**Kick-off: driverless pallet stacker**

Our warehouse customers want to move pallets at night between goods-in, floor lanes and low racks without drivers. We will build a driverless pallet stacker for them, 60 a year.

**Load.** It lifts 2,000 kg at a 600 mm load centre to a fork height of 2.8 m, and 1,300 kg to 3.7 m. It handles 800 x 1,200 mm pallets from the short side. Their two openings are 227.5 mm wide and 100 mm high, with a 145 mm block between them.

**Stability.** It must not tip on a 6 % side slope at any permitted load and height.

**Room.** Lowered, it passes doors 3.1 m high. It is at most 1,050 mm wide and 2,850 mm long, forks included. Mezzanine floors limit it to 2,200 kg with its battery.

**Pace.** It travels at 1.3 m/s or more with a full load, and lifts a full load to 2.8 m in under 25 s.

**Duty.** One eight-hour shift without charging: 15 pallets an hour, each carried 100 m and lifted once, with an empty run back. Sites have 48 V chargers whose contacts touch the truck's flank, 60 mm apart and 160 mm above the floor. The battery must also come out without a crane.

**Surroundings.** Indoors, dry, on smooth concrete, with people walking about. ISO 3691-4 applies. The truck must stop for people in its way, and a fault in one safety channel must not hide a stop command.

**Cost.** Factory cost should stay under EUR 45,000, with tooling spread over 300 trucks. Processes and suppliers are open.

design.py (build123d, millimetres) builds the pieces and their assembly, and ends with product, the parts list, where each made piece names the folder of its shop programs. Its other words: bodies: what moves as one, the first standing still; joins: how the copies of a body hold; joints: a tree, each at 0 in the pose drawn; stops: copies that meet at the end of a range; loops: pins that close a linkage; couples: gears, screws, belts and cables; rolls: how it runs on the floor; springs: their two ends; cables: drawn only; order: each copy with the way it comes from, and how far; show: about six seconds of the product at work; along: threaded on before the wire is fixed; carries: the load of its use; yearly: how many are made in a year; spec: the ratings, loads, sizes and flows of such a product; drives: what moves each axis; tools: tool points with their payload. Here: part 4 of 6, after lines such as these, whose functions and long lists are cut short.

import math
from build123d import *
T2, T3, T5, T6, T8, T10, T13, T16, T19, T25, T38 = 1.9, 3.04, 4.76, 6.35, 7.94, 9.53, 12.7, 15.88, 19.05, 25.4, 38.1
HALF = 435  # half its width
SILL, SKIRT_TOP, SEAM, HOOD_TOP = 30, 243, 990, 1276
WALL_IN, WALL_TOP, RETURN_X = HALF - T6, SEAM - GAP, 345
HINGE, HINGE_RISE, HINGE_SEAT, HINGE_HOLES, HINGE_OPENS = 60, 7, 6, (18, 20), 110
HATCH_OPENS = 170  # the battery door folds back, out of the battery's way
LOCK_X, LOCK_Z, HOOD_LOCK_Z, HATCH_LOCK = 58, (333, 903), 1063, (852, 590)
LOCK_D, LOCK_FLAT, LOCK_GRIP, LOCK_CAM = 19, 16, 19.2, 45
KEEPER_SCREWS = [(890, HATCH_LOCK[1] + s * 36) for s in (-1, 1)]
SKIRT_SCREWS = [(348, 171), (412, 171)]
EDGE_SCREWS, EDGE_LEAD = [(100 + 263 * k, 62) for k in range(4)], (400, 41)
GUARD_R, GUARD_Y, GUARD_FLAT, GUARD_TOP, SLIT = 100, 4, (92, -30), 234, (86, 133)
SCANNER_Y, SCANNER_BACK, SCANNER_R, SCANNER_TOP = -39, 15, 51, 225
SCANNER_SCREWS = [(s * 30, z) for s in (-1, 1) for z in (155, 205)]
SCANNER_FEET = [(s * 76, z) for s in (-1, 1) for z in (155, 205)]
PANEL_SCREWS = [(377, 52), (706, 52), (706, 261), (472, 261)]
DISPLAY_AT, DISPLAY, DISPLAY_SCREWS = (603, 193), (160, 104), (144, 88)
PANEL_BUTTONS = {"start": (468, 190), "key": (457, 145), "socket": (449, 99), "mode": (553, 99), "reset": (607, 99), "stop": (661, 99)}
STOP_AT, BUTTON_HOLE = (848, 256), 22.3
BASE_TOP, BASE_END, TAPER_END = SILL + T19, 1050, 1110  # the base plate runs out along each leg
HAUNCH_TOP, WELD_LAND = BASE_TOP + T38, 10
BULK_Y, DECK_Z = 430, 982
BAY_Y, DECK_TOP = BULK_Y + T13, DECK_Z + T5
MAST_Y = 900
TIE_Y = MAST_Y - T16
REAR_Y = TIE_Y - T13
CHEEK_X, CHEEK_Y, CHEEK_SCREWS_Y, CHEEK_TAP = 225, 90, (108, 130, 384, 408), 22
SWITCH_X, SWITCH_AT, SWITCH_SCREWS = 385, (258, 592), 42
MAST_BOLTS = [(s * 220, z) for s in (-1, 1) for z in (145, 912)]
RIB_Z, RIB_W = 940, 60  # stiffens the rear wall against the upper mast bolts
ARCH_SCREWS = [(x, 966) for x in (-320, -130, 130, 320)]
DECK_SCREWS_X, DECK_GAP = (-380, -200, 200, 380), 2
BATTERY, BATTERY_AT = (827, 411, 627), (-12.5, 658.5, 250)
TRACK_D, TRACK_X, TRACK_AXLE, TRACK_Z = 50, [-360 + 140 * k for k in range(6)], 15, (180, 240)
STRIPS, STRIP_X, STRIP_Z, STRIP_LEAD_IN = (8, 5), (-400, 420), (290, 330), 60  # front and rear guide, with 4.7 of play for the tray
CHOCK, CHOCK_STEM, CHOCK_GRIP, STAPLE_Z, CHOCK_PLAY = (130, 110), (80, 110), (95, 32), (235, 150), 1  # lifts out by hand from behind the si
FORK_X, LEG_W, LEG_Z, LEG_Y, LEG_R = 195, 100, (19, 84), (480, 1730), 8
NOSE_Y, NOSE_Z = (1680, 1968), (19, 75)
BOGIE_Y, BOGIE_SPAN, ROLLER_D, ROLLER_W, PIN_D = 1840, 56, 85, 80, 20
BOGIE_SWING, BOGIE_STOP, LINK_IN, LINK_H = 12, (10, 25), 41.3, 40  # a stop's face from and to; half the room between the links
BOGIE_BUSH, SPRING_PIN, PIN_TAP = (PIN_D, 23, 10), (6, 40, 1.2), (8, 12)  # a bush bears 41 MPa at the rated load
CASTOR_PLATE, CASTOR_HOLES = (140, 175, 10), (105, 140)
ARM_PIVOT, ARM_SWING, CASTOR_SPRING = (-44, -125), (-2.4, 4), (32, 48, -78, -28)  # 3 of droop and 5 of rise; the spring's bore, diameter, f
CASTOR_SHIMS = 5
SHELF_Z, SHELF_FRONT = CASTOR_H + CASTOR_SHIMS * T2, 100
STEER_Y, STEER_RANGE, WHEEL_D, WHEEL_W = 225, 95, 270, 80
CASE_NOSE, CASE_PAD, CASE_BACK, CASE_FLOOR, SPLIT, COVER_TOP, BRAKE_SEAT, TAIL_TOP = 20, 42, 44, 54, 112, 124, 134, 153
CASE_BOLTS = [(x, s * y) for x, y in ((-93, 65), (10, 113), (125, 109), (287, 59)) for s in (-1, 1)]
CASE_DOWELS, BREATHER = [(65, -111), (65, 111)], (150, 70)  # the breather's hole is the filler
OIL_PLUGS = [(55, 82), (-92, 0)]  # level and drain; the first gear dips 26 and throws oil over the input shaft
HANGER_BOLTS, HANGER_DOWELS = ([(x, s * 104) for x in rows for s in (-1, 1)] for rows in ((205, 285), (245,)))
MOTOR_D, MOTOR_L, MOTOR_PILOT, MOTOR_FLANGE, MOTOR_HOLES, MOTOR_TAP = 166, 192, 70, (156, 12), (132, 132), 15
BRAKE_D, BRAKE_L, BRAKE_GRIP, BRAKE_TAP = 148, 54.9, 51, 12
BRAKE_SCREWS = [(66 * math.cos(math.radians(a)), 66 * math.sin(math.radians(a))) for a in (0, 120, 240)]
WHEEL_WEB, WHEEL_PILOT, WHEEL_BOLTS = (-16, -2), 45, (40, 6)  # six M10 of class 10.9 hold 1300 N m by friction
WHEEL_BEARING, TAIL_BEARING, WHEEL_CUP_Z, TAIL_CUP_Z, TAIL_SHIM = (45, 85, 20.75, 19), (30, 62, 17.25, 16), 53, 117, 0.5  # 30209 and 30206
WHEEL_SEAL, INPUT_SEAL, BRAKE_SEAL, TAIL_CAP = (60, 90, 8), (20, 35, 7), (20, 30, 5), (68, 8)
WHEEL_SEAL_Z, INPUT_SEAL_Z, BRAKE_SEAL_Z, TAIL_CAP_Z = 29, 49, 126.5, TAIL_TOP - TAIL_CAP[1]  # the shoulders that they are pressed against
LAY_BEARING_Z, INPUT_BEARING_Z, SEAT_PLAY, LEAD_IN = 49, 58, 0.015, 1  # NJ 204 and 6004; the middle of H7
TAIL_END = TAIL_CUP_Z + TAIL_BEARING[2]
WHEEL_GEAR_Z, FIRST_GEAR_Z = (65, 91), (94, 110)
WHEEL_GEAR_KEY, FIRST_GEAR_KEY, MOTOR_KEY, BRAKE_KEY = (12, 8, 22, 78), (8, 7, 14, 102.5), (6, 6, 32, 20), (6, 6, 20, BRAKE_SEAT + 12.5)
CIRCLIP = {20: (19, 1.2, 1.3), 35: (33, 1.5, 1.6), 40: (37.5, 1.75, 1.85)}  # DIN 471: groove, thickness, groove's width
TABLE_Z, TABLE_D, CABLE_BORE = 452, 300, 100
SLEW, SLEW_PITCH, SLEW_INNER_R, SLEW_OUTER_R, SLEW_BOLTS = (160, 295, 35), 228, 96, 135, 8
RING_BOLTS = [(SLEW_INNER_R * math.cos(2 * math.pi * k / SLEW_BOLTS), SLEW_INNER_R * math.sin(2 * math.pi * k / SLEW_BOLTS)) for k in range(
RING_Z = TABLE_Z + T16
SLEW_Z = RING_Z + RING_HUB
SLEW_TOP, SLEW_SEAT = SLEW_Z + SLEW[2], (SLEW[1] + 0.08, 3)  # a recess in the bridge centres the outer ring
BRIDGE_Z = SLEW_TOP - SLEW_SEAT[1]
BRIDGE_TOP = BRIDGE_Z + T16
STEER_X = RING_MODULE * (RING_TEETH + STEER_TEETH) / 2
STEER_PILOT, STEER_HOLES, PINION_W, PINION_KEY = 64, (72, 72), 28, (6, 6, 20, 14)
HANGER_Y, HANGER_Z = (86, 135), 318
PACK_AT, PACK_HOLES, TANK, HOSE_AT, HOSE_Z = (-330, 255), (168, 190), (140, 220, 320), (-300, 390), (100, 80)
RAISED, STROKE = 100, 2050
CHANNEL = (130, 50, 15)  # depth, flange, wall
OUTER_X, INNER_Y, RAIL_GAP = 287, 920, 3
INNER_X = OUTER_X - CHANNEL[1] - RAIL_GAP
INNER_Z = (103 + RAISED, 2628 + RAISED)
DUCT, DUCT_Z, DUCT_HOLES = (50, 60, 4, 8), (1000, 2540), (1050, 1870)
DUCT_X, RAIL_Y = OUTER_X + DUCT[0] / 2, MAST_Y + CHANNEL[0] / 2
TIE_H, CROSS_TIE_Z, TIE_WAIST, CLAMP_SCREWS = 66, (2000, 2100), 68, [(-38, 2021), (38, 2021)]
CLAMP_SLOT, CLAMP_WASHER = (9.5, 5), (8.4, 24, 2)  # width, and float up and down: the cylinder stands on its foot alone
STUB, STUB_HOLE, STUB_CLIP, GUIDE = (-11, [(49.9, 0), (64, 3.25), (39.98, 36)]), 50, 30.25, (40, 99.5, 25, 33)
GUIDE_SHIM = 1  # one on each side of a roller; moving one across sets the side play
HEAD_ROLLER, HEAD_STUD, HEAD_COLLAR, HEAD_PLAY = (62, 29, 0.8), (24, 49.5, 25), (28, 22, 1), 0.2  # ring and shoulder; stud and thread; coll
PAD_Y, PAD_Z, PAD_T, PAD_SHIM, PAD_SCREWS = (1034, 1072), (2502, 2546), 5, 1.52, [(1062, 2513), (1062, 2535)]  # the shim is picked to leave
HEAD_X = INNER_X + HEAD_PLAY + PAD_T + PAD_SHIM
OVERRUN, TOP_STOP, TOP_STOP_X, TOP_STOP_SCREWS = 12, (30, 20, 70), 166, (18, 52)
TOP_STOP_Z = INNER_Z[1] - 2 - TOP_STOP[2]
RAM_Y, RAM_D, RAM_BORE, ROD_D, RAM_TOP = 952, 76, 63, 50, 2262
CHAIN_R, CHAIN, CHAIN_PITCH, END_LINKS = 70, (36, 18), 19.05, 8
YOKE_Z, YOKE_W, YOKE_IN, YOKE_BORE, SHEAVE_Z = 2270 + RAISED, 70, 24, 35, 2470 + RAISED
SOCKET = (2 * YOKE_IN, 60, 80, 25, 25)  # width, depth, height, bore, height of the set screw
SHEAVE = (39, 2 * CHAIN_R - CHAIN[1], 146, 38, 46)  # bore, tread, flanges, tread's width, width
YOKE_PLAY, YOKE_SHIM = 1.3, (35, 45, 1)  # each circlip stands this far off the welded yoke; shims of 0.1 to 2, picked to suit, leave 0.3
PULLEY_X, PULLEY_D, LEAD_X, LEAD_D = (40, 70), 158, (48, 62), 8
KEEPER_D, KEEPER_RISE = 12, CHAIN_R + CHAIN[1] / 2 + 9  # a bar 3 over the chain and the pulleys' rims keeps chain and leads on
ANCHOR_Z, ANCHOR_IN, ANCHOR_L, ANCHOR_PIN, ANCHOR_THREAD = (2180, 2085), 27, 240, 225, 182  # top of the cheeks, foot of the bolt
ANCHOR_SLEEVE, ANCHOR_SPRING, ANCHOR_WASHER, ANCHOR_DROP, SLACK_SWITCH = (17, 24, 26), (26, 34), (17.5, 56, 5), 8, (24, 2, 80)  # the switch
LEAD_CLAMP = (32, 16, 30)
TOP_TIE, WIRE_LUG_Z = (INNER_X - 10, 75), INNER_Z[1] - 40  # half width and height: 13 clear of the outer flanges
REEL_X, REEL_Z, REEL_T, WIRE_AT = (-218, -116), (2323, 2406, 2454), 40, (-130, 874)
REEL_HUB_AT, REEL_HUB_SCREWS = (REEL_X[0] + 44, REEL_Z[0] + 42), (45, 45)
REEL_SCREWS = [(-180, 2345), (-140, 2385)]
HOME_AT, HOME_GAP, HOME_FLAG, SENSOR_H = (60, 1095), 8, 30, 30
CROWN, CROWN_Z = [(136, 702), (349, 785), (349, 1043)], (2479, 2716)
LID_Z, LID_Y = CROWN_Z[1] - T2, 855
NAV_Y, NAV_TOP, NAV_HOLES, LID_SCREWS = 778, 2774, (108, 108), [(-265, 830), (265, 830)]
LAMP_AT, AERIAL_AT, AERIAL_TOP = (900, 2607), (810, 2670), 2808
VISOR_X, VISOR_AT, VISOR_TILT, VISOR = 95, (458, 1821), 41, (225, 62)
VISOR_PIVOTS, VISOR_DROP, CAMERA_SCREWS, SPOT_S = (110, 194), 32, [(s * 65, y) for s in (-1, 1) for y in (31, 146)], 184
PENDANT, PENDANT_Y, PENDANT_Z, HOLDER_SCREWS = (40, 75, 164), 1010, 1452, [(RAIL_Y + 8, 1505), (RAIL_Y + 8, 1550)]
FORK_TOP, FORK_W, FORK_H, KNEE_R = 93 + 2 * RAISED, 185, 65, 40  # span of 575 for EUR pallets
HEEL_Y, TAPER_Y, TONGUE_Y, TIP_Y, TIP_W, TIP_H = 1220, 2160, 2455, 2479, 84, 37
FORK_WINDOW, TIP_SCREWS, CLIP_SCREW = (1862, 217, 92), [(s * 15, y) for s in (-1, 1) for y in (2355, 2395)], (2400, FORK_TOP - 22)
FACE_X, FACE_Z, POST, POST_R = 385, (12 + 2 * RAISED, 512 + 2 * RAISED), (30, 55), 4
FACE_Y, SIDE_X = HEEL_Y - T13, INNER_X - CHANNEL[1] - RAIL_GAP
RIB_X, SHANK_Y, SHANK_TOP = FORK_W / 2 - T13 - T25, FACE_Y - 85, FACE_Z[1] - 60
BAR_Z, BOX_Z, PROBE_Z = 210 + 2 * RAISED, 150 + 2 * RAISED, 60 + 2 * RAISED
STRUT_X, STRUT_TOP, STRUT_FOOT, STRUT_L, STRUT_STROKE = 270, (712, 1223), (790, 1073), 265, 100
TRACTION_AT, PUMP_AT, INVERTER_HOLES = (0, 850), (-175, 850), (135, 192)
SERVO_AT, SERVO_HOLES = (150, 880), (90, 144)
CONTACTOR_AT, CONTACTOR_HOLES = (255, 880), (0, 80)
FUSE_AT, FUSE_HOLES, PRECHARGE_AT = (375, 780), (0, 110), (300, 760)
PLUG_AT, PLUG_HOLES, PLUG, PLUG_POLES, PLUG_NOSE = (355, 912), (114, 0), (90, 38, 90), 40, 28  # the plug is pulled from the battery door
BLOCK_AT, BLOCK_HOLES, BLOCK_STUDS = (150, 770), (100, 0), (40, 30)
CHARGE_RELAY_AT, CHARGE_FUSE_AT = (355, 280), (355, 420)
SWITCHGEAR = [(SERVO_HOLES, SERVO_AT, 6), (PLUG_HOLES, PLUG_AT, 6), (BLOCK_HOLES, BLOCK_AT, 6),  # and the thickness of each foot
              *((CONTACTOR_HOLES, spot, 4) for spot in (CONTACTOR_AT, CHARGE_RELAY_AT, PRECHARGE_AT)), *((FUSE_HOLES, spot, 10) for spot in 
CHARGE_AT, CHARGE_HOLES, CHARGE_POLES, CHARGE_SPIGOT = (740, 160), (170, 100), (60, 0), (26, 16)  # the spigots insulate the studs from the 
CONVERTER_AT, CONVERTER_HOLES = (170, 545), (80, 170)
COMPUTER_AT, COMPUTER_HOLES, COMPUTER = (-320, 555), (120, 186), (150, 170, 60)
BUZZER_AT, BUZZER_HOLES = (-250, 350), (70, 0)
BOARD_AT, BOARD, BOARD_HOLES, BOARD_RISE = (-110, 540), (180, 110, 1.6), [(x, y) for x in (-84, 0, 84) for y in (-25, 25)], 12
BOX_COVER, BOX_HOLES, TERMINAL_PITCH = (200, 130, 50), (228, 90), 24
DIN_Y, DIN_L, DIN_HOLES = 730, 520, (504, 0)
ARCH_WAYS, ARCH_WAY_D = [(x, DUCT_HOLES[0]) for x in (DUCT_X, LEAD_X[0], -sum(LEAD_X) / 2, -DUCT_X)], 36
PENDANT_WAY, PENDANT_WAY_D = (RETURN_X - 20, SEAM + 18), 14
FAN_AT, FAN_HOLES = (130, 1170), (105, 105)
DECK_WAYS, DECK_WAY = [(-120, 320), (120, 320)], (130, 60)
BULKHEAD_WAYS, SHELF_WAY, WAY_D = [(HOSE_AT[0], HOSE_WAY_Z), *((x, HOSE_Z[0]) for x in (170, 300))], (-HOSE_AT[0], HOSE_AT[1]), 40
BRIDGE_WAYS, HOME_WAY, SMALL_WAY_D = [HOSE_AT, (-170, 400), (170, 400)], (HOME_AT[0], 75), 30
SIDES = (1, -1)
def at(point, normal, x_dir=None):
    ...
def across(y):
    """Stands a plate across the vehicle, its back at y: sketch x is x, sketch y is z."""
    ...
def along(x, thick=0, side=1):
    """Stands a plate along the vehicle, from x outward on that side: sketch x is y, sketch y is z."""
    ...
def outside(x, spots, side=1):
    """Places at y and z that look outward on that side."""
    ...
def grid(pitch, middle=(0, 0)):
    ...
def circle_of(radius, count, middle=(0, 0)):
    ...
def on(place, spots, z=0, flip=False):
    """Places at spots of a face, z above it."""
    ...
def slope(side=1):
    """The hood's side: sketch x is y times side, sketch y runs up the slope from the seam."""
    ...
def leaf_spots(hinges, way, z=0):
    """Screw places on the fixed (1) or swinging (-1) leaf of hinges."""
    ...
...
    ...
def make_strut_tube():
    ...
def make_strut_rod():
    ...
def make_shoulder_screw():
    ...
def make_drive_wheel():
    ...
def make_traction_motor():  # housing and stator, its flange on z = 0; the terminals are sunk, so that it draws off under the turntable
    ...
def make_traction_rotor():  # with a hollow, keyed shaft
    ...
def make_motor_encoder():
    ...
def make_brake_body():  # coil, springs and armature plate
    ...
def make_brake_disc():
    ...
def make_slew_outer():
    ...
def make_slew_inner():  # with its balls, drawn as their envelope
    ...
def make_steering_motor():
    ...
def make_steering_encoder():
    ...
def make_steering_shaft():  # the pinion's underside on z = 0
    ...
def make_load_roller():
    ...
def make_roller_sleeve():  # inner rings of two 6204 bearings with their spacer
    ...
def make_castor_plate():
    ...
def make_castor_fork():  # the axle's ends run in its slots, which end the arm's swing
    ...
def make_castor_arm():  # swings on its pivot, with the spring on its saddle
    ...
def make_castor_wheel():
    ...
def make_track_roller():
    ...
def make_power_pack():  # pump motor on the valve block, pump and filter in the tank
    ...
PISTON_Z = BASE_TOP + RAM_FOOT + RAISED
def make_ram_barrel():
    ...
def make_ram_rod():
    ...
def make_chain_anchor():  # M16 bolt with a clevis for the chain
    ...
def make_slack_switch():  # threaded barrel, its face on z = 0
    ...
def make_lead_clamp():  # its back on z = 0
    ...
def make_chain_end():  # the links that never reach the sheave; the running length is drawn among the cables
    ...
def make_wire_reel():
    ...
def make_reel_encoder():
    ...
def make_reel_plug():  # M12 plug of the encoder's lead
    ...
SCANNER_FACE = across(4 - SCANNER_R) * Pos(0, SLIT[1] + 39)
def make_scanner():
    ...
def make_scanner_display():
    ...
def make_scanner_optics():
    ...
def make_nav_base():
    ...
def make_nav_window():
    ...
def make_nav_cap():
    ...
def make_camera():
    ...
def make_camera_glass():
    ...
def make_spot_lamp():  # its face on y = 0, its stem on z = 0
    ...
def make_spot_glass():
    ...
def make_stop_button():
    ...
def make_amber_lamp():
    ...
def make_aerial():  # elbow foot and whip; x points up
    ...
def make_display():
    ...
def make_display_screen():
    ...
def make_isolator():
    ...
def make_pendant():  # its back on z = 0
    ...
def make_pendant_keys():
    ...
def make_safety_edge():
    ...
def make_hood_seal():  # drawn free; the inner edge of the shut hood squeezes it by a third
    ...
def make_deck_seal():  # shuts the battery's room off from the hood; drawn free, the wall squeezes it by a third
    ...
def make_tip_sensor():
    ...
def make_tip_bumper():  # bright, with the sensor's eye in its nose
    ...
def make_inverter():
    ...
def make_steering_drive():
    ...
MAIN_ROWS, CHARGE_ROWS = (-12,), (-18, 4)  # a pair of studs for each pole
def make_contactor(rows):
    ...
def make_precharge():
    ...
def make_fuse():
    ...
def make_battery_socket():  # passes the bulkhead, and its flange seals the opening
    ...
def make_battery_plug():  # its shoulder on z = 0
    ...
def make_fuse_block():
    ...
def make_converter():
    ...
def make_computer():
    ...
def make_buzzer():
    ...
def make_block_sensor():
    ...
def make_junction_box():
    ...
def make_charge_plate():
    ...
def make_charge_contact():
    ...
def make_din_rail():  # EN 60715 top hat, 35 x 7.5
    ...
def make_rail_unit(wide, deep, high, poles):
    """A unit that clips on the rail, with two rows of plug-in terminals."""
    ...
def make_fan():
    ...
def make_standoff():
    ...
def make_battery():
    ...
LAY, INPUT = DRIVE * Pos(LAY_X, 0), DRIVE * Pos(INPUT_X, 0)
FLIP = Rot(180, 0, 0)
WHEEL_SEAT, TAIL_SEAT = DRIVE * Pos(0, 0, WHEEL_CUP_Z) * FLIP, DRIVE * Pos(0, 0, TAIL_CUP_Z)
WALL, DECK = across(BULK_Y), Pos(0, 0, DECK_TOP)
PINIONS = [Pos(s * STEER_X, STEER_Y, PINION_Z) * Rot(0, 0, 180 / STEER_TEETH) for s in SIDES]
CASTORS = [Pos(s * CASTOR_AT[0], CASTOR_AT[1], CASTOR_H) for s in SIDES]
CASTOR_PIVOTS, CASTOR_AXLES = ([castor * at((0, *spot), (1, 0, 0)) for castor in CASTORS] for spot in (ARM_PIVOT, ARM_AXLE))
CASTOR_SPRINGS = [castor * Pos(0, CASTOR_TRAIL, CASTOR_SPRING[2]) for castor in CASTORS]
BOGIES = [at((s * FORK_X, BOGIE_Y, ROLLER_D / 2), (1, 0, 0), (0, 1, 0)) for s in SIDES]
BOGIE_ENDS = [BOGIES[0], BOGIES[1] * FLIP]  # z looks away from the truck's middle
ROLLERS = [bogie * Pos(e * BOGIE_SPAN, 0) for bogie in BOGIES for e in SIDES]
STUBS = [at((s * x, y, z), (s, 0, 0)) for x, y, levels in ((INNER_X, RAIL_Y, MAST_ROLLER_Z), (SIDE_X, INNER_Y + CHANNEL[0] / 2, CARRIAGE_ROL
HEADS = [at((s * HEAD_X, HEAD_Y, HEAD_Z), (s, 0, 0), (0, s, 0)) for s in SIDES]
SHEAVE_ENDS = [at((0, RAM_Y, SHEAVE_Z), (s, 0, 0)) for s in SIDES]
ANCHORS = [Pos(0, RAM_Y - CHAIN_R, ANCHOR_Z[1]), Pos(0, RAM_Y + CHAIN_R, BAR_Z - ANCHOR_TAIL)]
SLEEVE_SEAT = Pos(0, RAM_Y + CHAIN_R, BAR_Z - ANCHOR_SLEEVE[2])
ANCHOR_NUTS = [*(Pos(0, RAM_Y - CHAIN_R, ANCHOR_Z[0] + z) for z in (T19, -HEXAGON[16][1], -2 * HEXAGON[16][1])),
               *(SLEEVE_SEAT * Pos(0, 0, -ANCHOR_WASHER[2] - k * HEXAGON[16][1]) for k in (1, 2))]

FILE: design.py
SLACK_PLACE, CLAMP = SLEEVE_SEAT * Pos(0, *SLACK_SWITCH[:2]), across(RAM_Y - CHAIN_R + CLAMP_Y) * Pos(CLAMP_X, ANCHOR_Z[0] + T19 / 2)
FORKS = [Pos(s * FORK_X, 0) for s in SIDES]
CLIPS = [place * clip_place(-s) for s, place in zip(SIDES, FORKS)]
HINGES = [*DOOR_HINGES[1], *DOOR_HINGES[-1], *HATCH_HINGES, *HOOD_HINGES]
SHEET_LEAVES = [*leaf_spots(HINGES[:4], -1), *leaf_spots(HOOD_HINGES, -1), *leaf_spots(HOOD_HINGES, 1)]
LOCKS = [(DOOR_LOCKS[0], T2), (DOOR_LOCKS[1], T2), (HOOD_LOCK_AT, T2), (HATCH_LOCK_AT, T6)]
STRUT_WAY = (0, STRUT_FOOT[0] - STRUT_TOP[0], STRUT_FOOT[1] - STRUT_TOP[1])
STRUT_TOPS, STRUT_FEET = ([at((s * (STRUT_X - 5.5), *end), STRUT_WAY, (1, 0, 0)) for s in SIDES] for end in (STRUT_TOP, STRUT_FOOT))
VISOR_NUTS = [VISOR_PLACE * place * FLIP for s in SIDES for place in outside(VISOR_X - T3, [(y, -VISOR_DROP) for y in VISOR_PIVOTS], s)]
PANEL = slope() * Pos(0, 0, -T2)
BUTTONS = {name: PANEL * Pos(*spot) for name, spot in PANEL_BUTTONS.items()}
STOPS = [slope(s) * Pos(s * STOP_AT[0], STOP_AT[1]) for s in SIDES]

LAMPS = [at((s * CROWN[2][0], *LAMP_AT), (s, 0, 0)) for s in SIDES]
AERIAL = at((-CROWN[2][0], *AERIAL_AT), (-1, 0, 0), (0, 0, 1))
PENDANT_PLACE = at((OUTER_X + DUCT[0] + T2, PENDANT_Y + PENDANT[1] / 2, PENDANT_Z), (1, 0, 0), (0, 1, 0))
CHARGE = at((-HALF, *CHARGE_AT), (-1, 0, 0), (0, 1, 0))
ISOLATOR = along(SWITCH_X + T5) * Pos(*SWITCH_AT)
REEL_HUB = across(MAST_Y - T6 - REEL_T) * Pos(*REEL_HUB_AT)
PLUG_PLACE = across(BAY_Y + 30) * Pos(*PLUG_AT) * FLIP
PROBE, JUNCTION = across(FACE_Y) * Pos(0, PROBE_Z) * Rot(0, 0, 90), across(FACE_Y) * Pos(0, BOX_Z)
DUCT_WAYS = [(DUCT_X, DUCT_HOLES[0]), *((-DUCT_X, z) for z in DUCT_HOLES)]
STANDOFFS = on(DECK * Pos(*BOARD_AT), BOARD_HOLES)
# On the rail: x, then width, depth, height and poles in a row
MOTION, SAFETY, TERMINALS = (-220, (46, 100, 95, 4)), (-140, (110, 100, 95, 8)), (-10, (130, 60, 48, 10))
NETWORK, RADIO, INPUTS = (95, (60, 100, 90, 4)), (160, (40, 100, 90, 2)), (210, (46, 100, 95, 4))


def both_sides(x, y, z, thick):
    """A flat piece on the +x side, and turned over on the other."""
    return [Pos(x, y, z), Pos(-x, y, z + thick) * Rot(0, 180, 0)]


if __name__ == "__main__":
    cap_screw = {size: make_cap_screw(*size) for size in [
        (3, 6), (3, 8), (4, 10), (4, 12), (4, 30), (5, 8), (5, 12), (5, 16), (5, 25), (6, 10), (6, 16), (6, 25), (6, 60), (8, 25), (8, 30), (8, 35),
        (10, 25), (10, 30), (10, 45), (10, 65), (12, 16), (12, 25), (12, 35)]}
    button_screw = {size: make_button_screw(*size) for size in [(4, 8), (5, 8), (5, 12), (5, 16), (5, 30), (6, 10), (6, 12), (8, 16)]}
    sunk_screw = {size: make_sunk_screw(*size) for size in [(5, 16), (6, 12), (6, 16)]}
    circlip = {d: make_circlip(d) for d in CIRCLIP}
    wall_cap, castor_shelf, hanger, outer_channel = make_wall_cap(), make_castor_shelf(), make_hanger(), make_outer_channel()
    drive_cheek, roller_rail, leg, nose_end, bogie_stop = make_drive_cheek(), make_roller_rail(), make_leg(), make_nose_end(), make_bogie_stop()
    bogie_link, bogie_pin, roller_pin, load_roller, roller_sleeve = make_bogie_link(), make_bogie_pin(), make_roller_pin(), make_load_roller(), make_roller_sleeve()
    castor_plate, castor_fork, castor_wheel, track_roller = make_castor_plate(), make_castor_fork(), make_castor_wheel(), make_track_roller()
    pinion, steering_shaft, stub, guide_inner, guide_outer = make_steering_pinion(), make_steering_shaft(), make_roller_stub(), make_guide_inner(), make_guide_outer()
    fixed_leaf, swing_leaf, lock_barrel, lock_cam = make_hinge_leaf(True, HINGE_OPENS), make_hinge_leaf(False, HINGE_OPENS), make_lock_barrel(), make_lock_cam()
    fork, fork_rib, tip_sensor, inverter, anchor = make_fork(), make_fork_rib(), make_tip_sensor(), make_inverter(), make_chain_anchor()
    roller_shim, fuse, near_bar, far_bar = make_ring(40, 50, GUIDE_SHIM), make_fuse(), make_near_fork_bar(), make_far_fork_bar()
    haunch, steering_stop, staple, castor_arm = make_leg_haunch(), make_steering_stop(), make_chock_staple(), make_castor_arm()
    castor_shim, head_bracket = make_castor_shim(), make_head_bracket()
    m6_nut, m16_nut, panel_nut, lock_nut = make_nut(6), make_nut(16), make_nut(22, 27, 5), make_nut(LOCK_D, 24, 3)

    assembly = Compound(children=[
        Pos(0, 0, SILL) * make_base_plate(),  # Base plate-1
        across(BAY_Y) * make_bulkhead(),  # Bulkhead-1
        across(TIE_Y) * make_rear_wall(),  # Rear wall-1
        Pos(0, 0, RIB_Z) * make_wall_rib(),  # Wall rib-1
        HERE * make_door_wall(),  # Door wall-1
        HERE * make_far_wall(),  # Far wall-1
        *[place * wall_cap for place in both_sides(RETURN_X, TIE_Y, WALL_TOP - T8, T8)],  # Wall cap
        *[along(CHEEK_X, T16, s) * drive_cheek for s in SIDES],  # Drive cheek
        Pos(0, 0, BRIDGE_Z) * make_bridge(),  # Bridge-1
        *[place * cap_screw[8, 35] for place in on(HERE, CHEEK_SCREWS, BRIDGE_TOP)],  # Cheek screw
        *[place * steering_stop for place in both_sides(0, STEER_Y, TABLE_Z - T10, T10)],  # Steering stop
        *[place * castor_shelf for place in both_sides(0, 0, SHELF_Z, T16)],  # Castor shelf
        *[across(y) * roller_rail for y in (BAY_Y + T13, REAR_Y)],  # Roller rail
        Pos(0, BAY_Y, STRIP_Z[0]) * make_front_strip(),  # Front strip-1
        Pos(0, REAR_Y, STRIP_Z[1]) * FLIP * make_rear_strip(),  # Rear strip-1
        *[Pos(WALL_IN, BATTERY_AT[1], z - T13) * staple for z in STAPLE_Z],  # Chock staple
        along(SWITCH_X) * Pos(*SWITCH_AT) * make_switch_plate(),  # Switch plate-1
        *[Pos(s * FORK_X, LEG_Y[0], LEG_Z[0]) * leg for s in SIDES],  # Leg
        *[place * haunch for place in both_sides(0, 0, BASE_TOP, T38)],  # Leg haunch
        *[bogie * Pos(0, 0, (s * (LEG_W + T13) - T13) / 2) * make_nose_plate() for s, bogie in zip(SIDES, BOGIES)],  # Nose plate
        *[bogie * Pos(0, 0, (-s * (LEG_W + T13) - T13) / 2) * make_pinned_plate() for s, bogie in zip(SIDES, BOGIES)],  # Pinned plate
        *[across(NOSE_Y[1]) * Pos(s * FORK_X, ROLLER_D / 2) * nose_end for s in SIDES],  # Nose end
        *[bogie * Pos(0, 0, x) * bogie_stop for bogie in BOGIES for x in (LEG_W / 2 - T8, -LEG_W / 2)],  # Bogie stop
        *[bogie * Pos(0, 0, x) * bogie_link for bogie in BOGIES for x in (LINK_IN, -LINK_IN - T8)],  # Bogie link
        *[bogie * Pos(0, 0, x) * make_ring(*BOGIE_BUSH) for bogie in BOGIES for x in (LINK_IN + T8 - BOGIE_BUSH[2], -LINK_IN - T8)],  # Bogie bush
        *[place * roller_pin for place in ROLLERS],  # Roller pin
        *[place * roller_sleeve for place in ROLLERS],  # Roller sleeve
        *[place * load_roller for place in ROLLERS],  # Load roller
        *[end * bogie_pin for end in BOGIE_ENDS],  # Bogie pin
        *[end * CROSS_HOLE * make_spring_pin(*SPRING_PIN) for end in BOGIE_ENDS],  # Spring pin
        *[place * Pos(0, 0, k * T2) * castor_shim for place in CASTORS for k in range(CASTOR_SHIMS)],  # Castor shim
        *[place * castor_plate for place in CASTORS],  # Castor plate
        *[place * castor_fork for place in CASTORS],  # Castor fork
        *[place * castor_arm for place in CASTORS],  # Castor arm
        *[place * make_spring(*CASTOR_SPRING[:2], CASTOR_SPRING[3] - CASTOR_SPRING[2]) for place in CASTOR_SPRINGS],  # Castor spring
        *[place * castor_wheel for place in CASTOR_AXLES],  # Castor wheel
        *[place * cap_screw[10, 30] for castor in CASTORS for place in on(castor, grid(CASTOR_HOLES), -CASTOR_PLATE[2], True)],  # Castor screw
        # drive unit
        DRIVE * make_gearcase(),  # Gearcase-1
        DRIVE * make_gearcase_cover(),  # Gearcase cover-1
        *[place * make_ring(0, 6, 20) for place in on(DRIVE, CASE_DOWELS, SPLIT - 10)],  # Dowel
        *[place * cap_screw[8, 25] for place in on(DRIVE, CASE_BOLTS, COVER_TOP + 1)],  # Cover screw
        *[place * make_ring(12, 16, 1.5) for place in on(DRIVE, [*OIL_PLUGS, BREATHER], COVER_TOP + 1)],  # Plug ring
        *[place * cap_screw[12, 16] for place in on(DRIVE, OIL_PLUGS, COVER_TOP + 2.5)],  # Oil plug
        DRIVE * Pos(*BREATHER, COVER_TOP + 2.5) * make_breather(),  # Breather-1
        DRIVE * make_wheel_shaft(),  # Wheel shaft-1
        DRIVE * make_wheel_gear(),  # Wheel gear-1
        DRIVE * seated(WHEEL_GEAR_KEY, 40) * make_key(WHEEL_GEAR_KEY),  # Wheel gear key-1
        DRIVE * Pos(0, 0, WHEEL_GEAR_Z[1]) * circlip[40],  # Wheel gear circlip-1
        WHEEL_SEAT * make_taper_cup(*WHEEL_BEARING),  # Wheel bearing cup-1
        WHEEL_SEAT * make_taper_cone(*WHEEL_BEARING),  # Wheel bearing cone-1
        DRIVE * Pos(0, 0, TAIL_END - TAIL_BEARING[3] - TAIL_SHIM) * make_ring(30, 42, TAIL_SHIM),  # Tail shim-1
        TAIL_SEAT * make_taper_cup(*TAIL_BEARING),  # Tail bearing cup-1
        TAIL_SEAT * make_taper_cone(*TAIL_BEARING),  # Tail bearing cone-1
        DRIVE * Pos(0, 0, TAIL_END) * make_ring(13.5, 44, 4),  # Wheel washer-1
        DRIVE * Pos(0, 0, TAIL_END + 4) * cap_screw[12, 25],  # Tail screw-1
        DRIVE * Pos(0, 0, TAIL_CAP_Z) * make_sealing_cap(*TAIL_CAP),  # Tail cap-1
        DRIVE * Pos(0, 0, WHEEL_SEAL_Z - WHEEL_SEAL[2]) * make_seal(*WHEEL_SEAL),  # Wheel seal-1
        DRIVE * make_drive_wheel(),  # Drive wheel-1
        *[place * cap_screw[10, 25] for place in on(DRIVE, circle_of(*WHEEL_BOLTS), WHEEL_WEB[0], True)],  # Wheel screw
        LAY * make_layshaft(),  # Layshaft-1
        LAY * make_first_gear(),  # First gear-1
        LAY * seated(FIRST_GEAR_KEY, 25) * make_key(FIRST_GEAR_KEY),  # First gear key-1
        LAY * Pos(0, 0, LAY_BEARING_Z) * make_pinion_bearing_inner(),  # Pinion bearing inner-1
        LAY * Pos(0, 0, LAY_BEARING_Z) * make_pinion_bearing_outer(),  # Pinion bearing outer-1
        LAY * Pos(0, 0, SPLIT) * make_ring(20, 28.6, 14),  # Layshaft bearing inner-1
        LAY * Pos(0, 0, SPLIT) * make_ring(28.7, 47, 14),  # Layshaft bearing outer-1
        INPUT * make_input_shaft(),  # Input shaft-1
        *[INPUT * Pos(0, 0, z) * make_ring(20, 27, 12) for z in (INPUT_BEARING_Z, SPLIT)],  # Input bearing inner
        *[INPUT * Pos(0, 0, z) * make_ring(27.1, 42, 12) for z in (INPUT_BEARING_Z, SPLIT)],  # Input bearing outer
        INPUT * Pos(0, 0, INPUT_SEAL_Z) * make_seal(*INPUT_SEAL),  # Input seal-1
        INPUT * Pos(0, 0, BRAKE_SEAL_Z + BRAKE_SEAL[2]) * FLIP * make_seal(*BRAKE_SEAL),  # Brake seal-1
        INPUT * seated(MOTOR_KEY, 20) * make_key(MOTOR_KEY),  # Motor key-1
        INPUT * Pos(0, 0, CASE_PAD) * make_traction_motor(),  # Traction motor-1
        INPUT * Pos(0, 0, CASE_PAD) * make_traction_rotor(),  # Traction rotor-1
        *[place * cap_screw[8, 25] for place in on(DRIVE, MOTOR_SCREWS, CASE_PAD - MOTOR_FLANGE[1], True)],  # Motor screw
        INPUT * Pos(0, 0, CASE_PAD - MOTOR_L) * FLIP * make_motor_encoder(),  # Motor encoder-1
        *[place * cap_screw[4, 10] for place in on(INPUT, grid((0, 70)), CASE_PAD - MOTOR_L - 3, True)],  # Encoder screw
        INPUT * seated(BRAKE_KEY, 20) * make_key(BRAKE_KEY),  # Brake key-1
        INPUT * Pos(0, 0, BRAKE_SEAT) * make_brake_disc(),  # Brake disc-1
        INPUT * Pos(0, 0, BRAKE_SEAT) * make_brake_body(),  # Brake body-1
        INPUT * Pos(0, 0, BRAKE_SEAT + 25) * circlip[20],  # Brake circlip-1
        *[place * cap_screw[6, 60] for place in on(INPUT, BRAKE_SCREWS, BRAKE_SEAT + BRAKE_GRIP)],  # Brake screw
        # steering
        Pos(0, STEER_Y, TABLE_Z) * make_turntable(),  # Turntable-1
        along(CASE_PAD - T16) * Pos(STEER_Y, 0) * hanger,  # Hanger-1
        along(CASE_PAD) * Pos(STEER_Y, 0) * Rot(0, 180, 0) * hanger,  # Hanger-2
        *[across(STEER_Y + y) * Pos(CASE_PAD - T16, HANGER_Z) * make_hanger_gusset() for y in (HANGER_Y[1], T13 - HANGER_Y[1])],  # Hanger gusset
        Pos(0, STEER_Y, TABLE_Z - T10) * make_steering_lug(),  # Steering lug-1
        *[place * make_ring(0, 8, 24) for place in on(DRIVE, HANGER_DOWELS, CASE_PAD - 12)],  # Hanger dowel
        *[place * cap_screw[12, 35] for place in on(DRIVE, HANGER_BOLTS, CASE_PAD - T16, True)],  # Hanger screw
        Pos(0, STEER_Y, RING_Z) * make_ring_gear(),  # Ring gear-1
        Pos(0, STEER_Y, SLEW_Z) * make_slew_inner(),  # Slewing inner ring-1
        Pos(0, STEER_Y, SLEW_Z) * make_slew_outer(),  # Slewing outer ring-1
        *[place * cap_screw[10, 65] for place in on(Pos(0, STEER_Y), RING_BOLTS, SLEW_TOP - 11)],  # Ring screw
        *[place * cap_screw[10, 45] for place in on(Pos(0, STEER_Y), circle_of(SLEW_OUTER_R, SLEW_BOLTS), BRIDGE_TOP)],  # Bridge screw
        Pos(STEER_X, STEER_Y, BRIDGE_TOP) * make_steering_motor(),  # Steering motor-1
        PINIONS[0] * steering_shaft,  # Steering motor shaft-1
        Pos(-STEER_X, STEER_Y, BRIDGE_TOP) * make_steering_encoder(),  # Steering encoder-1
        PINIONS[1] * steering_shaft,  # Steering encoder shaft-1
        *[place * pinion for place in PINIONS],  # Steering pinion
        *[place * seated(PINION_KEY, 20) * make_key(PINION_KEY) for place in PINIONS],  # Pinion key
        *[place * FLIP * circlip[20] for place in PINIONS],  # Pinion circlip
        *[place * cap_screw[6, 25] for s in SIDES for place in on(Pos(s * STEER_X, STEER_Y), grid(STEER_HOLES), BRIDGE_TOP + 10)],  # Steering screw
        # outer mast
        Pos(OUTER_X, RAIL_Y, HAUNCH_TOP) * Rot(0, 0, 180) * outer_channel,  # Outer channel-1
        Pos(-OUTER_X, RAIL_Y, HAUNCH_TOP) * outer_channel,  # Outer channel-2
        Pos(DUCT_X, RAIL_Y, DUCT_Z[0]) * make_near_duct(),  # Near duct-1
        Pos(-DUCT_X, RAIL_Y, DUCT_Z[0]) * make_far_duct(),  # Far duct-1
        *[across(MAST_Y) * Pos(0, z) * make_mast_tie() for x, z in MAST_BOLTS if x > 0],  # Mast tie
        across(MAST_Y) * make_cross_tie(),  # Cross tie-1
        *[along(ANCHOR_IN, T10, s) * make_anchor_cheek() for s in SIDES],  # Anchor cheek
        Pos(0, RAM_Y - CHAIN_R, ANCHOR_Z[0]) * make_anchor_seat(),  # Anchor seat-1
        CLAMP * make_lead_clamp(),  # Lead clamp-1
        CLAMP * Pos(0, 0, LEAD_CLAMP[1]) * cap_screw[5, 25],  # Clamp screw-1
        Pos(0, 0, LID_Z - T16) * make_head_tie(),  # Head tie-1
        *[along(HEAD_X, T25, s) * head_bracket for s in SIDES],  # Head bracket
        *[place * make_head_stud() for place in HEADS],  # Head roller stud
        *[place * make_head_roller() for place in HEADS],  # Head roller
        *[place * Pos(0, 0, T25) * make_nut(HEAD_STUD[0], 36, 12) for place in HEADS],  # Head roller nut
        *[along(HEAD_X - PAD_SHIM, PAD_SHIM, s) * make_pad_shim() for s in SIDES],  # Pad shim
        *[along(INNER_X + HEAD_PLAY, PAD_T, s) * make_side_pad() for s in SIDES],  # Side pad
        *[place * FLIP * button_screw[5, 16] for s in SIDES for place in outside(INNER_X + HEAD_PLAY, PAD_SCREWS, s)],  # Pad screw
        across(MAST_Y) * make_reel_bracket(),  # Reel bracket-1
        *[place * make_hex_bolt(16, 30) for place in on(across(REAR_Y), MAST_BOLTS)],  # Mast bolt
        across(MAST_Y - T6) * make_wire_reel(),  # Wire reel-1
        REEL_HUB * make_reel_encoder(),  # Reel encoder-1
        REEL_HUB * at((-27, 0, 30), (-1, 0, 0)) * make_reel_plug(),  # Reel plug-1
        *[place * cap_screw[4, 12] for place in on(REEL_HUB, grid(REEL_HUB_SCREWS), 6)],  # Reel hub screw
        *[place * cap_screw[5, 16] for place in on(across(MAST_Y), REEL_SCREWS, 0, True)],  # Reel screw
        Pos(*HOME_AT, BASE_TOP) * make_block_sensor(),  # Home switch-1
        *[place * cap_screw[5, 16] for place in on(Pos(*HOME_AT), grid((0, 44)), BASE_TOP + 6)],  # Home screw
        Pos(0, RAM_Y, BASE_TOP) * make_ram_barrel(),  # Cylinder barrel-1
        Pos(0, RAM_Y, PISTON_Z) * make_ram_rod(),  # Cylinder rod-1
        *[place * make_ring(*CLAMP_WASHER) for place in on(across(TIE_Y), CLAMP_SCREWS)],  # Cylinder washer
        *[place * cap_screw[8, 30] for place in on(across(TIE_Y), CLAMP_SCREWS, CLAMP_WASHER[2])],  # Cylinder screw
        *[place * anchor for place in ANCHORS],  # Chain anchor
        ANCHORS[0] * Pos(0, 0, ANCHOR_PIN) * make_chain_end(),  # Leaf chain-1
        *[place * m16_nut for place in ANCHOR_NUTS],  # Anchor nut
        Pos(0, RAM_Y + CHAIN_R, BAR_Z + T38 + ANCHOR_DROP) * make_lock_nut(16),  # Drop nut-1
        SLEEVE_SEAT * make_ring(*ANCHOR_SLEEVE),  # Anchor sleeve-1
        SLEEVE_SEAT * make_spring(*ANCHOR_SPRING, ANCHOR_SLEEVE[2]),  # Anchor spring-1
        SLEEVE_SEAT * FLIP * make_ring(*ANCHOR_WASHER),  # Anchor washer-1
        SLACK_PLACE * make_slack_switch(),  # Slack switch-1
        Pos(0, RAM_Y + CHAIN_R + SLACK_SWITCH[0], BAR_Z + T38) * make_nut(12, 17, 4),  # Switch nut-1
        # inner mast
        Pos(INNER_X, INNER_Y + CHANNEL[0] / 2, INNER_Z[0]) * Rot(0, 0, 180) * make_near_channel(),  # Near channel-1
        Pos(-INNER_X, INNER_Y + CHANNEL[0] / 2, INNER_Z[0]) * make_far_channel(),  # Far channel-1
        Pos(0, 0, INNER_Z[0] - T16) * make_foot_tie(),  # Foot tie-1
        across(INNER_Y) * Pos(0, INNER_Z[1]) * make_top_tie(),  # Top tie-1
        *[Pos(s * TOP_STOP_X, INNER_Y + TOP_STOP[1] / 2, TOP_STOP_Z) * make_carriage_stop() for s in SIDES],  # Carriage stop
        *[place * cap_screw[10, 30] for place in on(across(INNER_Y - T16) * Pos(0, INNER_Z[1]), TOP_STOP_HOLES)],  # Carriage stop screw
        along(WIRE_AT[0] - T6 / 2) * Pos(WIRE_AT[1], WIRE_LUG_Z) * make_wire_lug(),  # Wire lug-1
        *[along(YOKE_IN, T10, s) * Pos(RAM_Y, SHEAVE_Z) * make_yoke_cheek() for s in SIDES],  # Yoke cheek
        along(-PULLEY_X[1]) * Pos(RAM_Y, SHEAVE_Z + KEEPER_RISE) * make_chain_keeper(),  # Chain keeper-1
        Pos(0, RAM_Y, YOKE_Z) * make_rod_socket(),  # Rod socket-1
        at((0, RAM_Y + 24.9 / 2 + 16, YOKE_Z + SOCKET[4]), (0, 1, 0)) * make_set_screw(8, 16),  # Rod set screw-1
        SHEAVE_ENDS[0] * make_sheave(),  # Sheave-1
        SHEAVE_ENDS[0] * Pos(0, 0, -20) * make_ring(35, SHEAVE[0], 40),  # Sheave bush-1
        SHEAVE_ENDS[0] * make_sheave_pin(),  # Sheave pin-1
        *[end * Pos(0, 0, YOKE_IN + T10) * make_ring(*YOKE_SHIM) for end in SHEAVE_ENDS],  # Yoke shim
        *[end * Pos(0, 0, SHEAVE_CLIP) * circlip[35] for end in SHEAVE_ENDS],  # Sheave circlip
        *[end * make_cable_pulley() for end in SHEAVE_ENDS],  # Cable pulley
        *[end * Pos(0, 0, PULLEY_CLIP) * circlip[20] for end in SHEAVE_ENDS],  # Pulley circlip
        *[place * stub for place in STUBS],  # Roller stub
        *[place * Pos(0, 0, STUB_CLIP - GUIDE_SHIM - GUIDE[2]) * guide_inner for place in STUBS],  # Guide roller inner
        *[place * Pos(0, 0, STUB_CLIP - GUIDE_SHIM - GUIDE[2]) * guide_outer for place in STUBS],  # Guide roller outer
        *[place * Pos(0, 0, STUB[1][1][1]) * roller_shim for place in STUBS],  # Inner shim
        *[place * Pos(0, 0, STUB_CLIP - GUIDE_SHIM) * roller_shim for place in STUBS],  # Outer shim
        *[place * Pos(0, 0, STUB_CLIP) * circlip[40] for place in STUBS],  # Guide circlip
        # carriage
        across(HEEL_Y) * make_face_plate(),  # Face plate-1
        *[Pos(s * (FACE_X - POST[0] / 2), HEEL_Y - POST[1] / 2, FACE_Z[0]) * make_carriage_post() for s in SIDES],  # Carriage post
        *[along(SIDE_X - T19, T19, s) * make_carriage_side() for s in SIDES],  # Carriage side
        Pos(0, 0, BAR_Z) * make_anchor_bar(),  # Anchor bar-1
        Pos(HOME_AT[0], 0, BASE_TOP + SENSOR_H + HOME_GAP + 2 * RAISED) * make_home_flag(),  # Home flag-1
        *[place * along(RIB_X, T25, s) * fork_rib for s, place in zip(SIDES, FORKS)],  # Fork rib
        FORKS[0] * along(RIB_X, T25, -1) * make_near_lead_rib(),  # Near lead rib-1
        FORKS[1] * along(RIB_X, T25) * make_far_lead_rib(),  # Far lead rib-1
        *[place * Pos(0, 0, FORK_TOP) * make_shank_tie() for place in FORKS],  # Shank tie
        *[place * near_bar for place in FORKS],  # Near fork bar
        *[place * far_bar for place in FORKS],  # Far fork bar

        *[place * Pos(0, 0, FORK_TOP) * fork for place in FORKS],  # Fork
        *[place * Pos(0, 0, FORK_TOP) * tip_sensor for place in FORKS],  # Tip sensor
        *[place * Pos(0, 0, FORK_TOP) * make_tip_bumper() for place in FORKS],  # Tip bumper
        *[place * sunk_screw[5, 16] for middle in FORKS for place in on(middle, TIP_SCREWS, FORK_TOP)],  # Tip screw
        *[place * button_screw[5, 12] for place in CLIPS],  # Clip screw
        PROBE * make_block_sensor(),  # Load switch-1
        JUNCTION * make_junction_box(),  # Junction box-1
        *[place * cap_screw[5, 12] for place in (*on(PROBE, grid((0, 44)), 6), *on(JUNCTION, grid((0, 80)), 4))],  # Carriage screw
        # crown, sensor housing and pendant
        HERE * make_crown(),  # Crown-1
        Pos(0, 0, LID_Z) * make_crown_lid(),  # Crown lid-1
        *[place * button_screw[6, 12] for place in on(HERE, LID_SCREWS, CROWN_Z[1])],  # Lid screw
        Pos(0, NAV_Y, LID_Z - T16) * make_nav_base(),  # Navigation scanner-1
        Pos(0, NAV_Y, LID_Z) * make_nav_window(),  # Navigation window-1
        Pos(0, NAV_Y, NAV_TOP - 14) * make_nav_cap(),  # Navigation cap-1
        *[place * button_screw[5, 30] for place in on(Pos(0, NAV_Y), grid(NAV_HOLES), CROWN_Z[1])],  # Navigation screw
        *[place * make_amber_lamp() for place in LAMPS],  # Amber lamp
        AERIAL * make_aerial(),  # Aerial-1
        *[place * Pos(0, 0, -T2) * FLIP * panel_nut for place in (*LAMPS, AERIAL)],  # Crown nut
        HERE * make_sensor_housing(),  # Sensor housing-1
        *[along(VISOR_X, T3, s) * make_visor_cheek() for s in SIDES],  # Visor cheek
        *[place * button_screw[6, 12] for place in on(across(MAST_Y - T3), HOUSING_SCREWS)],  # Housing screw
        VISOR_PLACE * make_visor(),  # Visor-1
        *[VISOR_PLACE * place * button_screw[5, 8] for s in SIDES for place in outside(VISOR_X + T3, [(y, -VISOR_DROP) for y in VISOR_PIVOTS], s)],  # Visor screw
        *[place * make_clinch_nut(5) for place in VISOR_NUTS],  # Visor nut
        VISOR_PLACE * make_camera(),  # Depth camera-1
        VISOR_PLACE * Pos(0, 4, -T3 - 26) * make_camera_glass(),  # Camera glass-1
        *[place * button_screw[5, 12] for place in on(VISOR_PLACE, CAMERA_SCREWS)],  # Camera screw
        VISOR_PLACE * Pos(0, SPOT_S) * make_spot_lamp(),  # Spot lamp-1
        VISOR_PLACE * Pos(0, SPOT_S) * make_spot_glass(),  # Spot glass-1
        *[place * button_screw[5, 12] for place in on(VISOR_PLACE, grid((22, 0), (0, SPOT_S + 22)), -T3, True)],  # Spot screw
        HERE * make_pendant_holder(),  # Pendant holder-1
        *[place * button_screw[4, 8] for place in outside(OUTER_X + DUCT[0] + T2, HOLDER_SCREWS)],  # Holder screw
        PENDANT_PLACE * make_pendant(),  # Pendant-1
        PENDANT_PLACE * make_pendant_keys(),  # Pendant keys-1
        # hydraulics, supply and drives
        Pos(*PACK_AT, BRIDGE_TOP) * make_power_pack(),  # Hydraulic pack-1
        *[place * cap_screw[8, 25] for place in on(Pos(*PACK_AT), grid(PACK_HOLES), BRIDGE_TOP + 12)],  # Pack screw
        WALL * Pos(*TRACTION_AT) * inverter,  # Traction inverter-1
        WALL * Pos(*PUMP_AT) * inverter,  # Pump inverter-1
        *[place * cap_screw[6, 25] for spot in (TRACTION_AT, PUMP_AT) for place in on(WALL, grid(INVERTER_HOLES, spot), 12)],  # Inverter screw
        WALL * Pos(*SERVO_AT) * make_steering_drive(),  # Steering drive-1
        WALL * Pos(*CONTACTOR_AT) * make_contactor(MAIN_ROWS),  # Main contactor-1
        WALL * Pos(*PRECHARGE_AT) * make_precharge(),  # Precharge relay-1
        WALL * Pos(*FUSE_AT) * fuse,  # Main fuse-1
        WALL * Pos(*BLOCK_AT) * make_fuse_block(),  # Fuse block-1
        WALL * Pos(*CHARGE_RELAY_AT) * make_contactor(CHARGE_ROWS),  # Charging contactor-1
        WALL * Pos(*CHARGE_FUSE_AT) * fuse,  # Charging fuse-1
        WALL * Pos(*PLUG_AT) * make_battery_socket(),  # Battery socket-1
        PLUG_PLACE * make_battery_plug(),  # Battery plug-1
        *[place * cap_screw[5, 16] for pattern, spot, foot in SWITCHGEAR for place in on(WALL, grid(pattern, spot), foot)],  # Switchgear screw
        ISOLATOR * make_isolator(),  # Isolator-1
        *[place * cap_screw[5, 12] for place in on(ISOLATOR, circle_of(SWITCH_SCREWS, 4), 7)],  # Isolator screw
        *[at((x, (BAY_Y + REAR_Y) / 2, BATTERY_AT[2] - TRACK_D / 2), (0, 1, 0)) * track_roller for x in TRACK_X],  # Battery roller
        Pos(*BATTERY_AT) * make_battery(),  # Battery-1
        along(WALL_IN - T25 - CHOCK_PLAY / 2) * Pos(BATTERY_AT[1], STAPLE_Z[0]) * make_battery_chock(),  # Battery chock-1
        CHARGE * make_charge_plate(),  # Charging plate-1
        CHARGE * Pos(-CHARGE_POLES[0] / 2, 0) * make_charge_contact(),  # Plus contact-1
        CHARGE * Pos(CHARGE_POLES[0] / 2, 0) * make_charge_contact(),  # Minus contact-1
        *[place * cap_screw[6, 16] for place in on(CHARGE, grid(CHARGE_HOLES), 10)],  # Charging screw
        # deck
        Pos(0, 0, DECK_Z) * make_deck(),  # Deck-1
        *[place * make_deck_seal() for place in both_sides(WALL_IN - DECK_GAP, 0, DECK_Z + T5 / 2, 0)],  # Deck seal
        along(LOCK_X - T6 / 2) * make_upper_keeper(),  # Upper keeper-1
        along(LOCK_X - T6 / 2) * make_hood_keeper(),  # Hood keeper-1
        *[DECK * Pos(x, y + T13 / 2) * cap_screw[6, 16] for x in DECK_SCREWS_X for y in (BULK_Y, REAR_Y)],  # Deck screw
        *[place * make_standoff() for place in STANDOFFS],  # Standoff
        DECK * Pos(*BOARD_AT, BOARD_RISE) * make_controller_board(),  # Controller board-1
        *[place * Pos(0, 0, BOARD_RISE + BOARD[2]) * cap_screw[3, 6] for place in STANDOFFS],  # Board screw
        DECK * Pos(*BOARD_AT) * make_controller_cover(),  # Controller cover-1
        DECK * Pos(*CONVERTER_AT) * make_converter(),  # Converter-1
        DECK * Pos(*COMPUTER_AT) * make_computer(),  # Navigation computer-1
        DECK * Pos(*BUZZER_AT) * make_buzzer(),  # Buzzer-1
        DECK * Pos(0, DIN_Y) * make_din_rail(),  # Mounting rail-1
        *[place * cap_screw[5, 8] for pattern, spot, foot in ((BOX_HOLES, BOARD_AT, T2), (CONVERTER_HOLES, CONVERTER_AT, 3), (COMPUTER_HOLES, COMPUTER_AT, 3),
                                                               (BUZZER_HOLES, BUZZER_AT, 3), (DIN_HOLES, (0, DIN_Y), 1))
          for place in on(DECK, grid(pattern, spot), foot)],  # Unit screw
        DECK * Pos(SAFETY[0], DIN_Y) * make_rail_unit(*SAFETY[1]),  # Safety controller-1
        DECK * Pos(MOTION[0], DIN_Y) * make_rail_unit(*MOTION[1]),  # Motion monitor-1
        DECK * Pos(TERMINALS[0], DIN_Y) * make_rail_unit(*TERMINALS[1]),  # Terminal row-1
        DECK * Pos(NETWORK[0], DIN_Y) * make_rail_unit(*NETWORK[1]),  # Network switch-1
        DECK * Pos(RADIO[0], DIN_Y) * make_rail_unit(*RADIO[1]),  # Wireless client-1
        DECK * Pos(INPUTS[0], DIN_Y) * make_rail_unit(*INPUTS[1]),  # Input module-1
        # skirt
        HERE * make_skirt(),  # Skirt-1
        *[along(WALL_IN - T10, T10, s) * make_skirt_tab() for s in SIDES],  # Skirt tab
        *[place * button_screw[8, 16] for s in SIDES for place in outside(HALF, SKIRT_SCREWS, s)],  # Skirt screw
        Pos(0, GUARD_Y, SLIT[1]) * make_guard_top(),  # Guard top-1
        Pos(0, GUARD_Y, SILL + T3) * make_guard_foot(),  # Guard foot-1
        *[Pos(0, GUARD_Y, z) * make_guard_cap() for z in (GUARD_TOP - T3, SILL)],  # Guard cap
        along(LOCK_X - T6 / 2) * make_lower_keeper(),  # Lower keeper-1
        Pos(0, SCANNER_Y) * make_scanner(),  # Safety scanner-1
        Pos(0, SCANNER_Y) * make_scanner_optics(),  # Scanner optics-1
        Pos(0, SCANNER_Y) * SCANNER_FACE * make_scanner_display(),  # Scanner display-1
        HERE * make_scanner_bracket(),  # Scanner bracket-1
        *[place * cap_screw[5, 12] for place in on(across(SCANNER_BACK + T3), SCANNER_SCREWS, 0, True)],  # Scanner screw
        *[place * cap_screw[6, 10] for place in on(across(GUARD_FLAT[1] + T6 + T3), SCANNER_FEET, 0, True)],  # Bracket screw
        *[along(HALF, T3, s) * make_edge_carrier() for s in SIDES],  # Edge carrier
        *[place * button_screw[6, 10] for s in SIDES for place in outside(HALF + T3, EDGE_SCREWS, s)],  # Carrier screw
        *[Pos(s * (HALF + T3), 0, EDGE_LEAD[1] - 2) * Rot(0, 90 - 90 * s, 0) * make_safety_edge() for s in SIDES],  # Safety edge
        # doors and hood
        HERE * make_lock_door(),  # Lock door-1
        HERE * make_far_door(),  # Far door-1
        HERE * make_battery_door(),  # Battery door-1
        along(WALL_IN - T13) * make_door_keeper(),  # Door keeper-1
        *[place * button_screw[5, 16] for place in outside(HALF, KEEPER_SCREWS)],  # Keeper screw
        HERE * make_hood(),  # Hood-1
        HERE * make_arch(),  # Arch-1
        across(TIE_Y + T5) * make_arch_plate(),  # Arch plate-1
        *[place * button_screw[8, 16] for place in on(across(TIE_Y + T5), ARCH_SCREWS, 0, True)],  # Arch screw
        *[place * make_grommet(ARCH_WAY_D, T5) for place in on(across(TIE_Y + T5), ARCH_WAYS)],  # Harness grommet
        across(TIE_Y + T5) * Pos(*PENDANT_WAY) * make_grommet(PENDANT_WAY_D, T5, 1.5),  # Pendant grommet-1
        *[place * make_grommet(WAY_D, T13) for place in on(across(BAY_Y), BULKHEAD_WAYS)],  # Chassis grommet
        *[place * make_grommet(WAY_D, T16) for place in on(HERE, [SHELF_WAY, HOSE_AT], SHELF_Z)],  # Shelf grommet
        *[place * make_grommet(SMALL_WAY_D, T16) for place in on(HERE, BRIDGE_WAYS, BRIDGE_Z)],  # Bridge grommet
        across(TIE_Y) * Pos(*HOME_WAY) * make_grommet(SMALL_WAY_D, T13),  # Wall grommet-1
        *[place * make_oval_grommet(*DECK_WAY, T5) for place in on(HERE, DECK_WAYS, DECK_Z)],  # Deck grommet
        *[place * make_grommet(SMALL_WAY_D, DUCT[2], 2) for place in on(across(RAIL_Y - DUCT[1] / 2 + DUCT[2]), DUCT_WAYS)],  # Duct grommet
        *[place * Pos(0, 0, -T3) * make_grommet(WAY_D, T3) for place in HOUSING_WAYS],  # Housing grommet
        *[Pos(s * (HALF - T6 / 2), 0, WALL_TOP) * make_hood_seal() for s in SIDES],  # Hood seal
        *[place * fixed_leaf for place in (*HINGES[:4], *HOOD_HINGES)],  # Fixed leaf
        *[place * swing_leaf for place in (*HINGES[:4], *HOOD_HINGES)],  # Swing leaf
        *[place * make_hinge_leaf(True, HATCH_OPENS) for place in HATCH_HINGES],  # Wide fixed leaf
        *[place * make_hinge_leaf(False, HATCH_OPENS) for place in HATCH_HINGES],  # Wide swing leaf
        *[place * sunk_screw[6, 12] for place in leaf_spots(HINGES[:6], 1, HINGE_SEAT)],  # Wall hinge screw
        *[place * sunk_screw[6, 12] for place in leaf_spots(HATCH_HINGES, -1, HINGE_SEAT)],  # Door hinge screw
        *[place * Pos(0, 0, HINGE_SEAT) * sunk_screw[6, 16] for place in SHEET_LEAVES],  # Sheet hinge screw
        *[place * Pos(0, 0, -T2) * FLIP * m6_nut for place in SHEET_LEAVES],  # Hinge nut
        *[place * lock_barrel for place, _ in LOCKS],  # Lock barrel
        *[place * lock_cam for place, _ in LOCKS],  # Lock cam
        *[place * Pos(0, 0, -thick) * FLIP * lock_nut for place, thick in LOCKS],  # Lock nut
        *[along(STRUT_X, T6, s) * Pos(*STRUT_TOP) * make_hood_lug() for s in SIDES],  # Hood lug
        *[along(STRUT_X, T6, s) * Pos(*STRUT_FOOT) * make_arch_lug() for s in SIDES],  # Arch lug
        *[place * make_strut_tube() for place in STRUT_TOPS],  # Gas spring tube
        *[place * make_strut_rod() for place in STRUT_FEET],  # Gas spring rod
        *[at((s * STRUT_X, *end), (-s, 0, 0)) * make_shoulder_screw() for s in SIDES for end in (STRUT_TOP, STRUT_FOOT)],  # Strut screw
        across(TIE_Y) * Pos(*FAN_AT) * make_fan(),  # Fan-1
        *[place * cap_screw[4, 30] for place in on(across(TIE_Y), grid(FAN_HOLES, FAN_AT), 25)],  # Fan screw
        *[place * make_ring(BUTTON_HOLE, 64, 1) for place in STOPS],  # Stop legend
        *[place * Pos(0, 0, 1) * make_stop_button() for place in STOPS],  # Stop button
        *[place * Pos(0, 0, -T2) * FLIP * panel_nut for place in STOPS],  # Stop nut
        PANEL * Pos(0, 0, -T3) * make_control_panel(),  # Control panel-1
        *[place * button_screw[4, 8] for place in on(slope(), PANEL_SCREWS)],  # Panel screw
        *[place * make_clinch_nut(4) for place in on(PANEL, PANEL_SCREWS, -T3, True)],  # Panel nut
        PANEL * Pos(*DISPLAY_AT) * make_display(),  # Display-1
        PANEL * Pos(*DISPLAY_AT) * make_display_screen(),  # Display screen-1
        *[place * cap_screw[3, 8] for place in on(PANEL, grid(DISPLAY_SCREWS, DISPLAY_AT), -T3, True)],  # Display screw
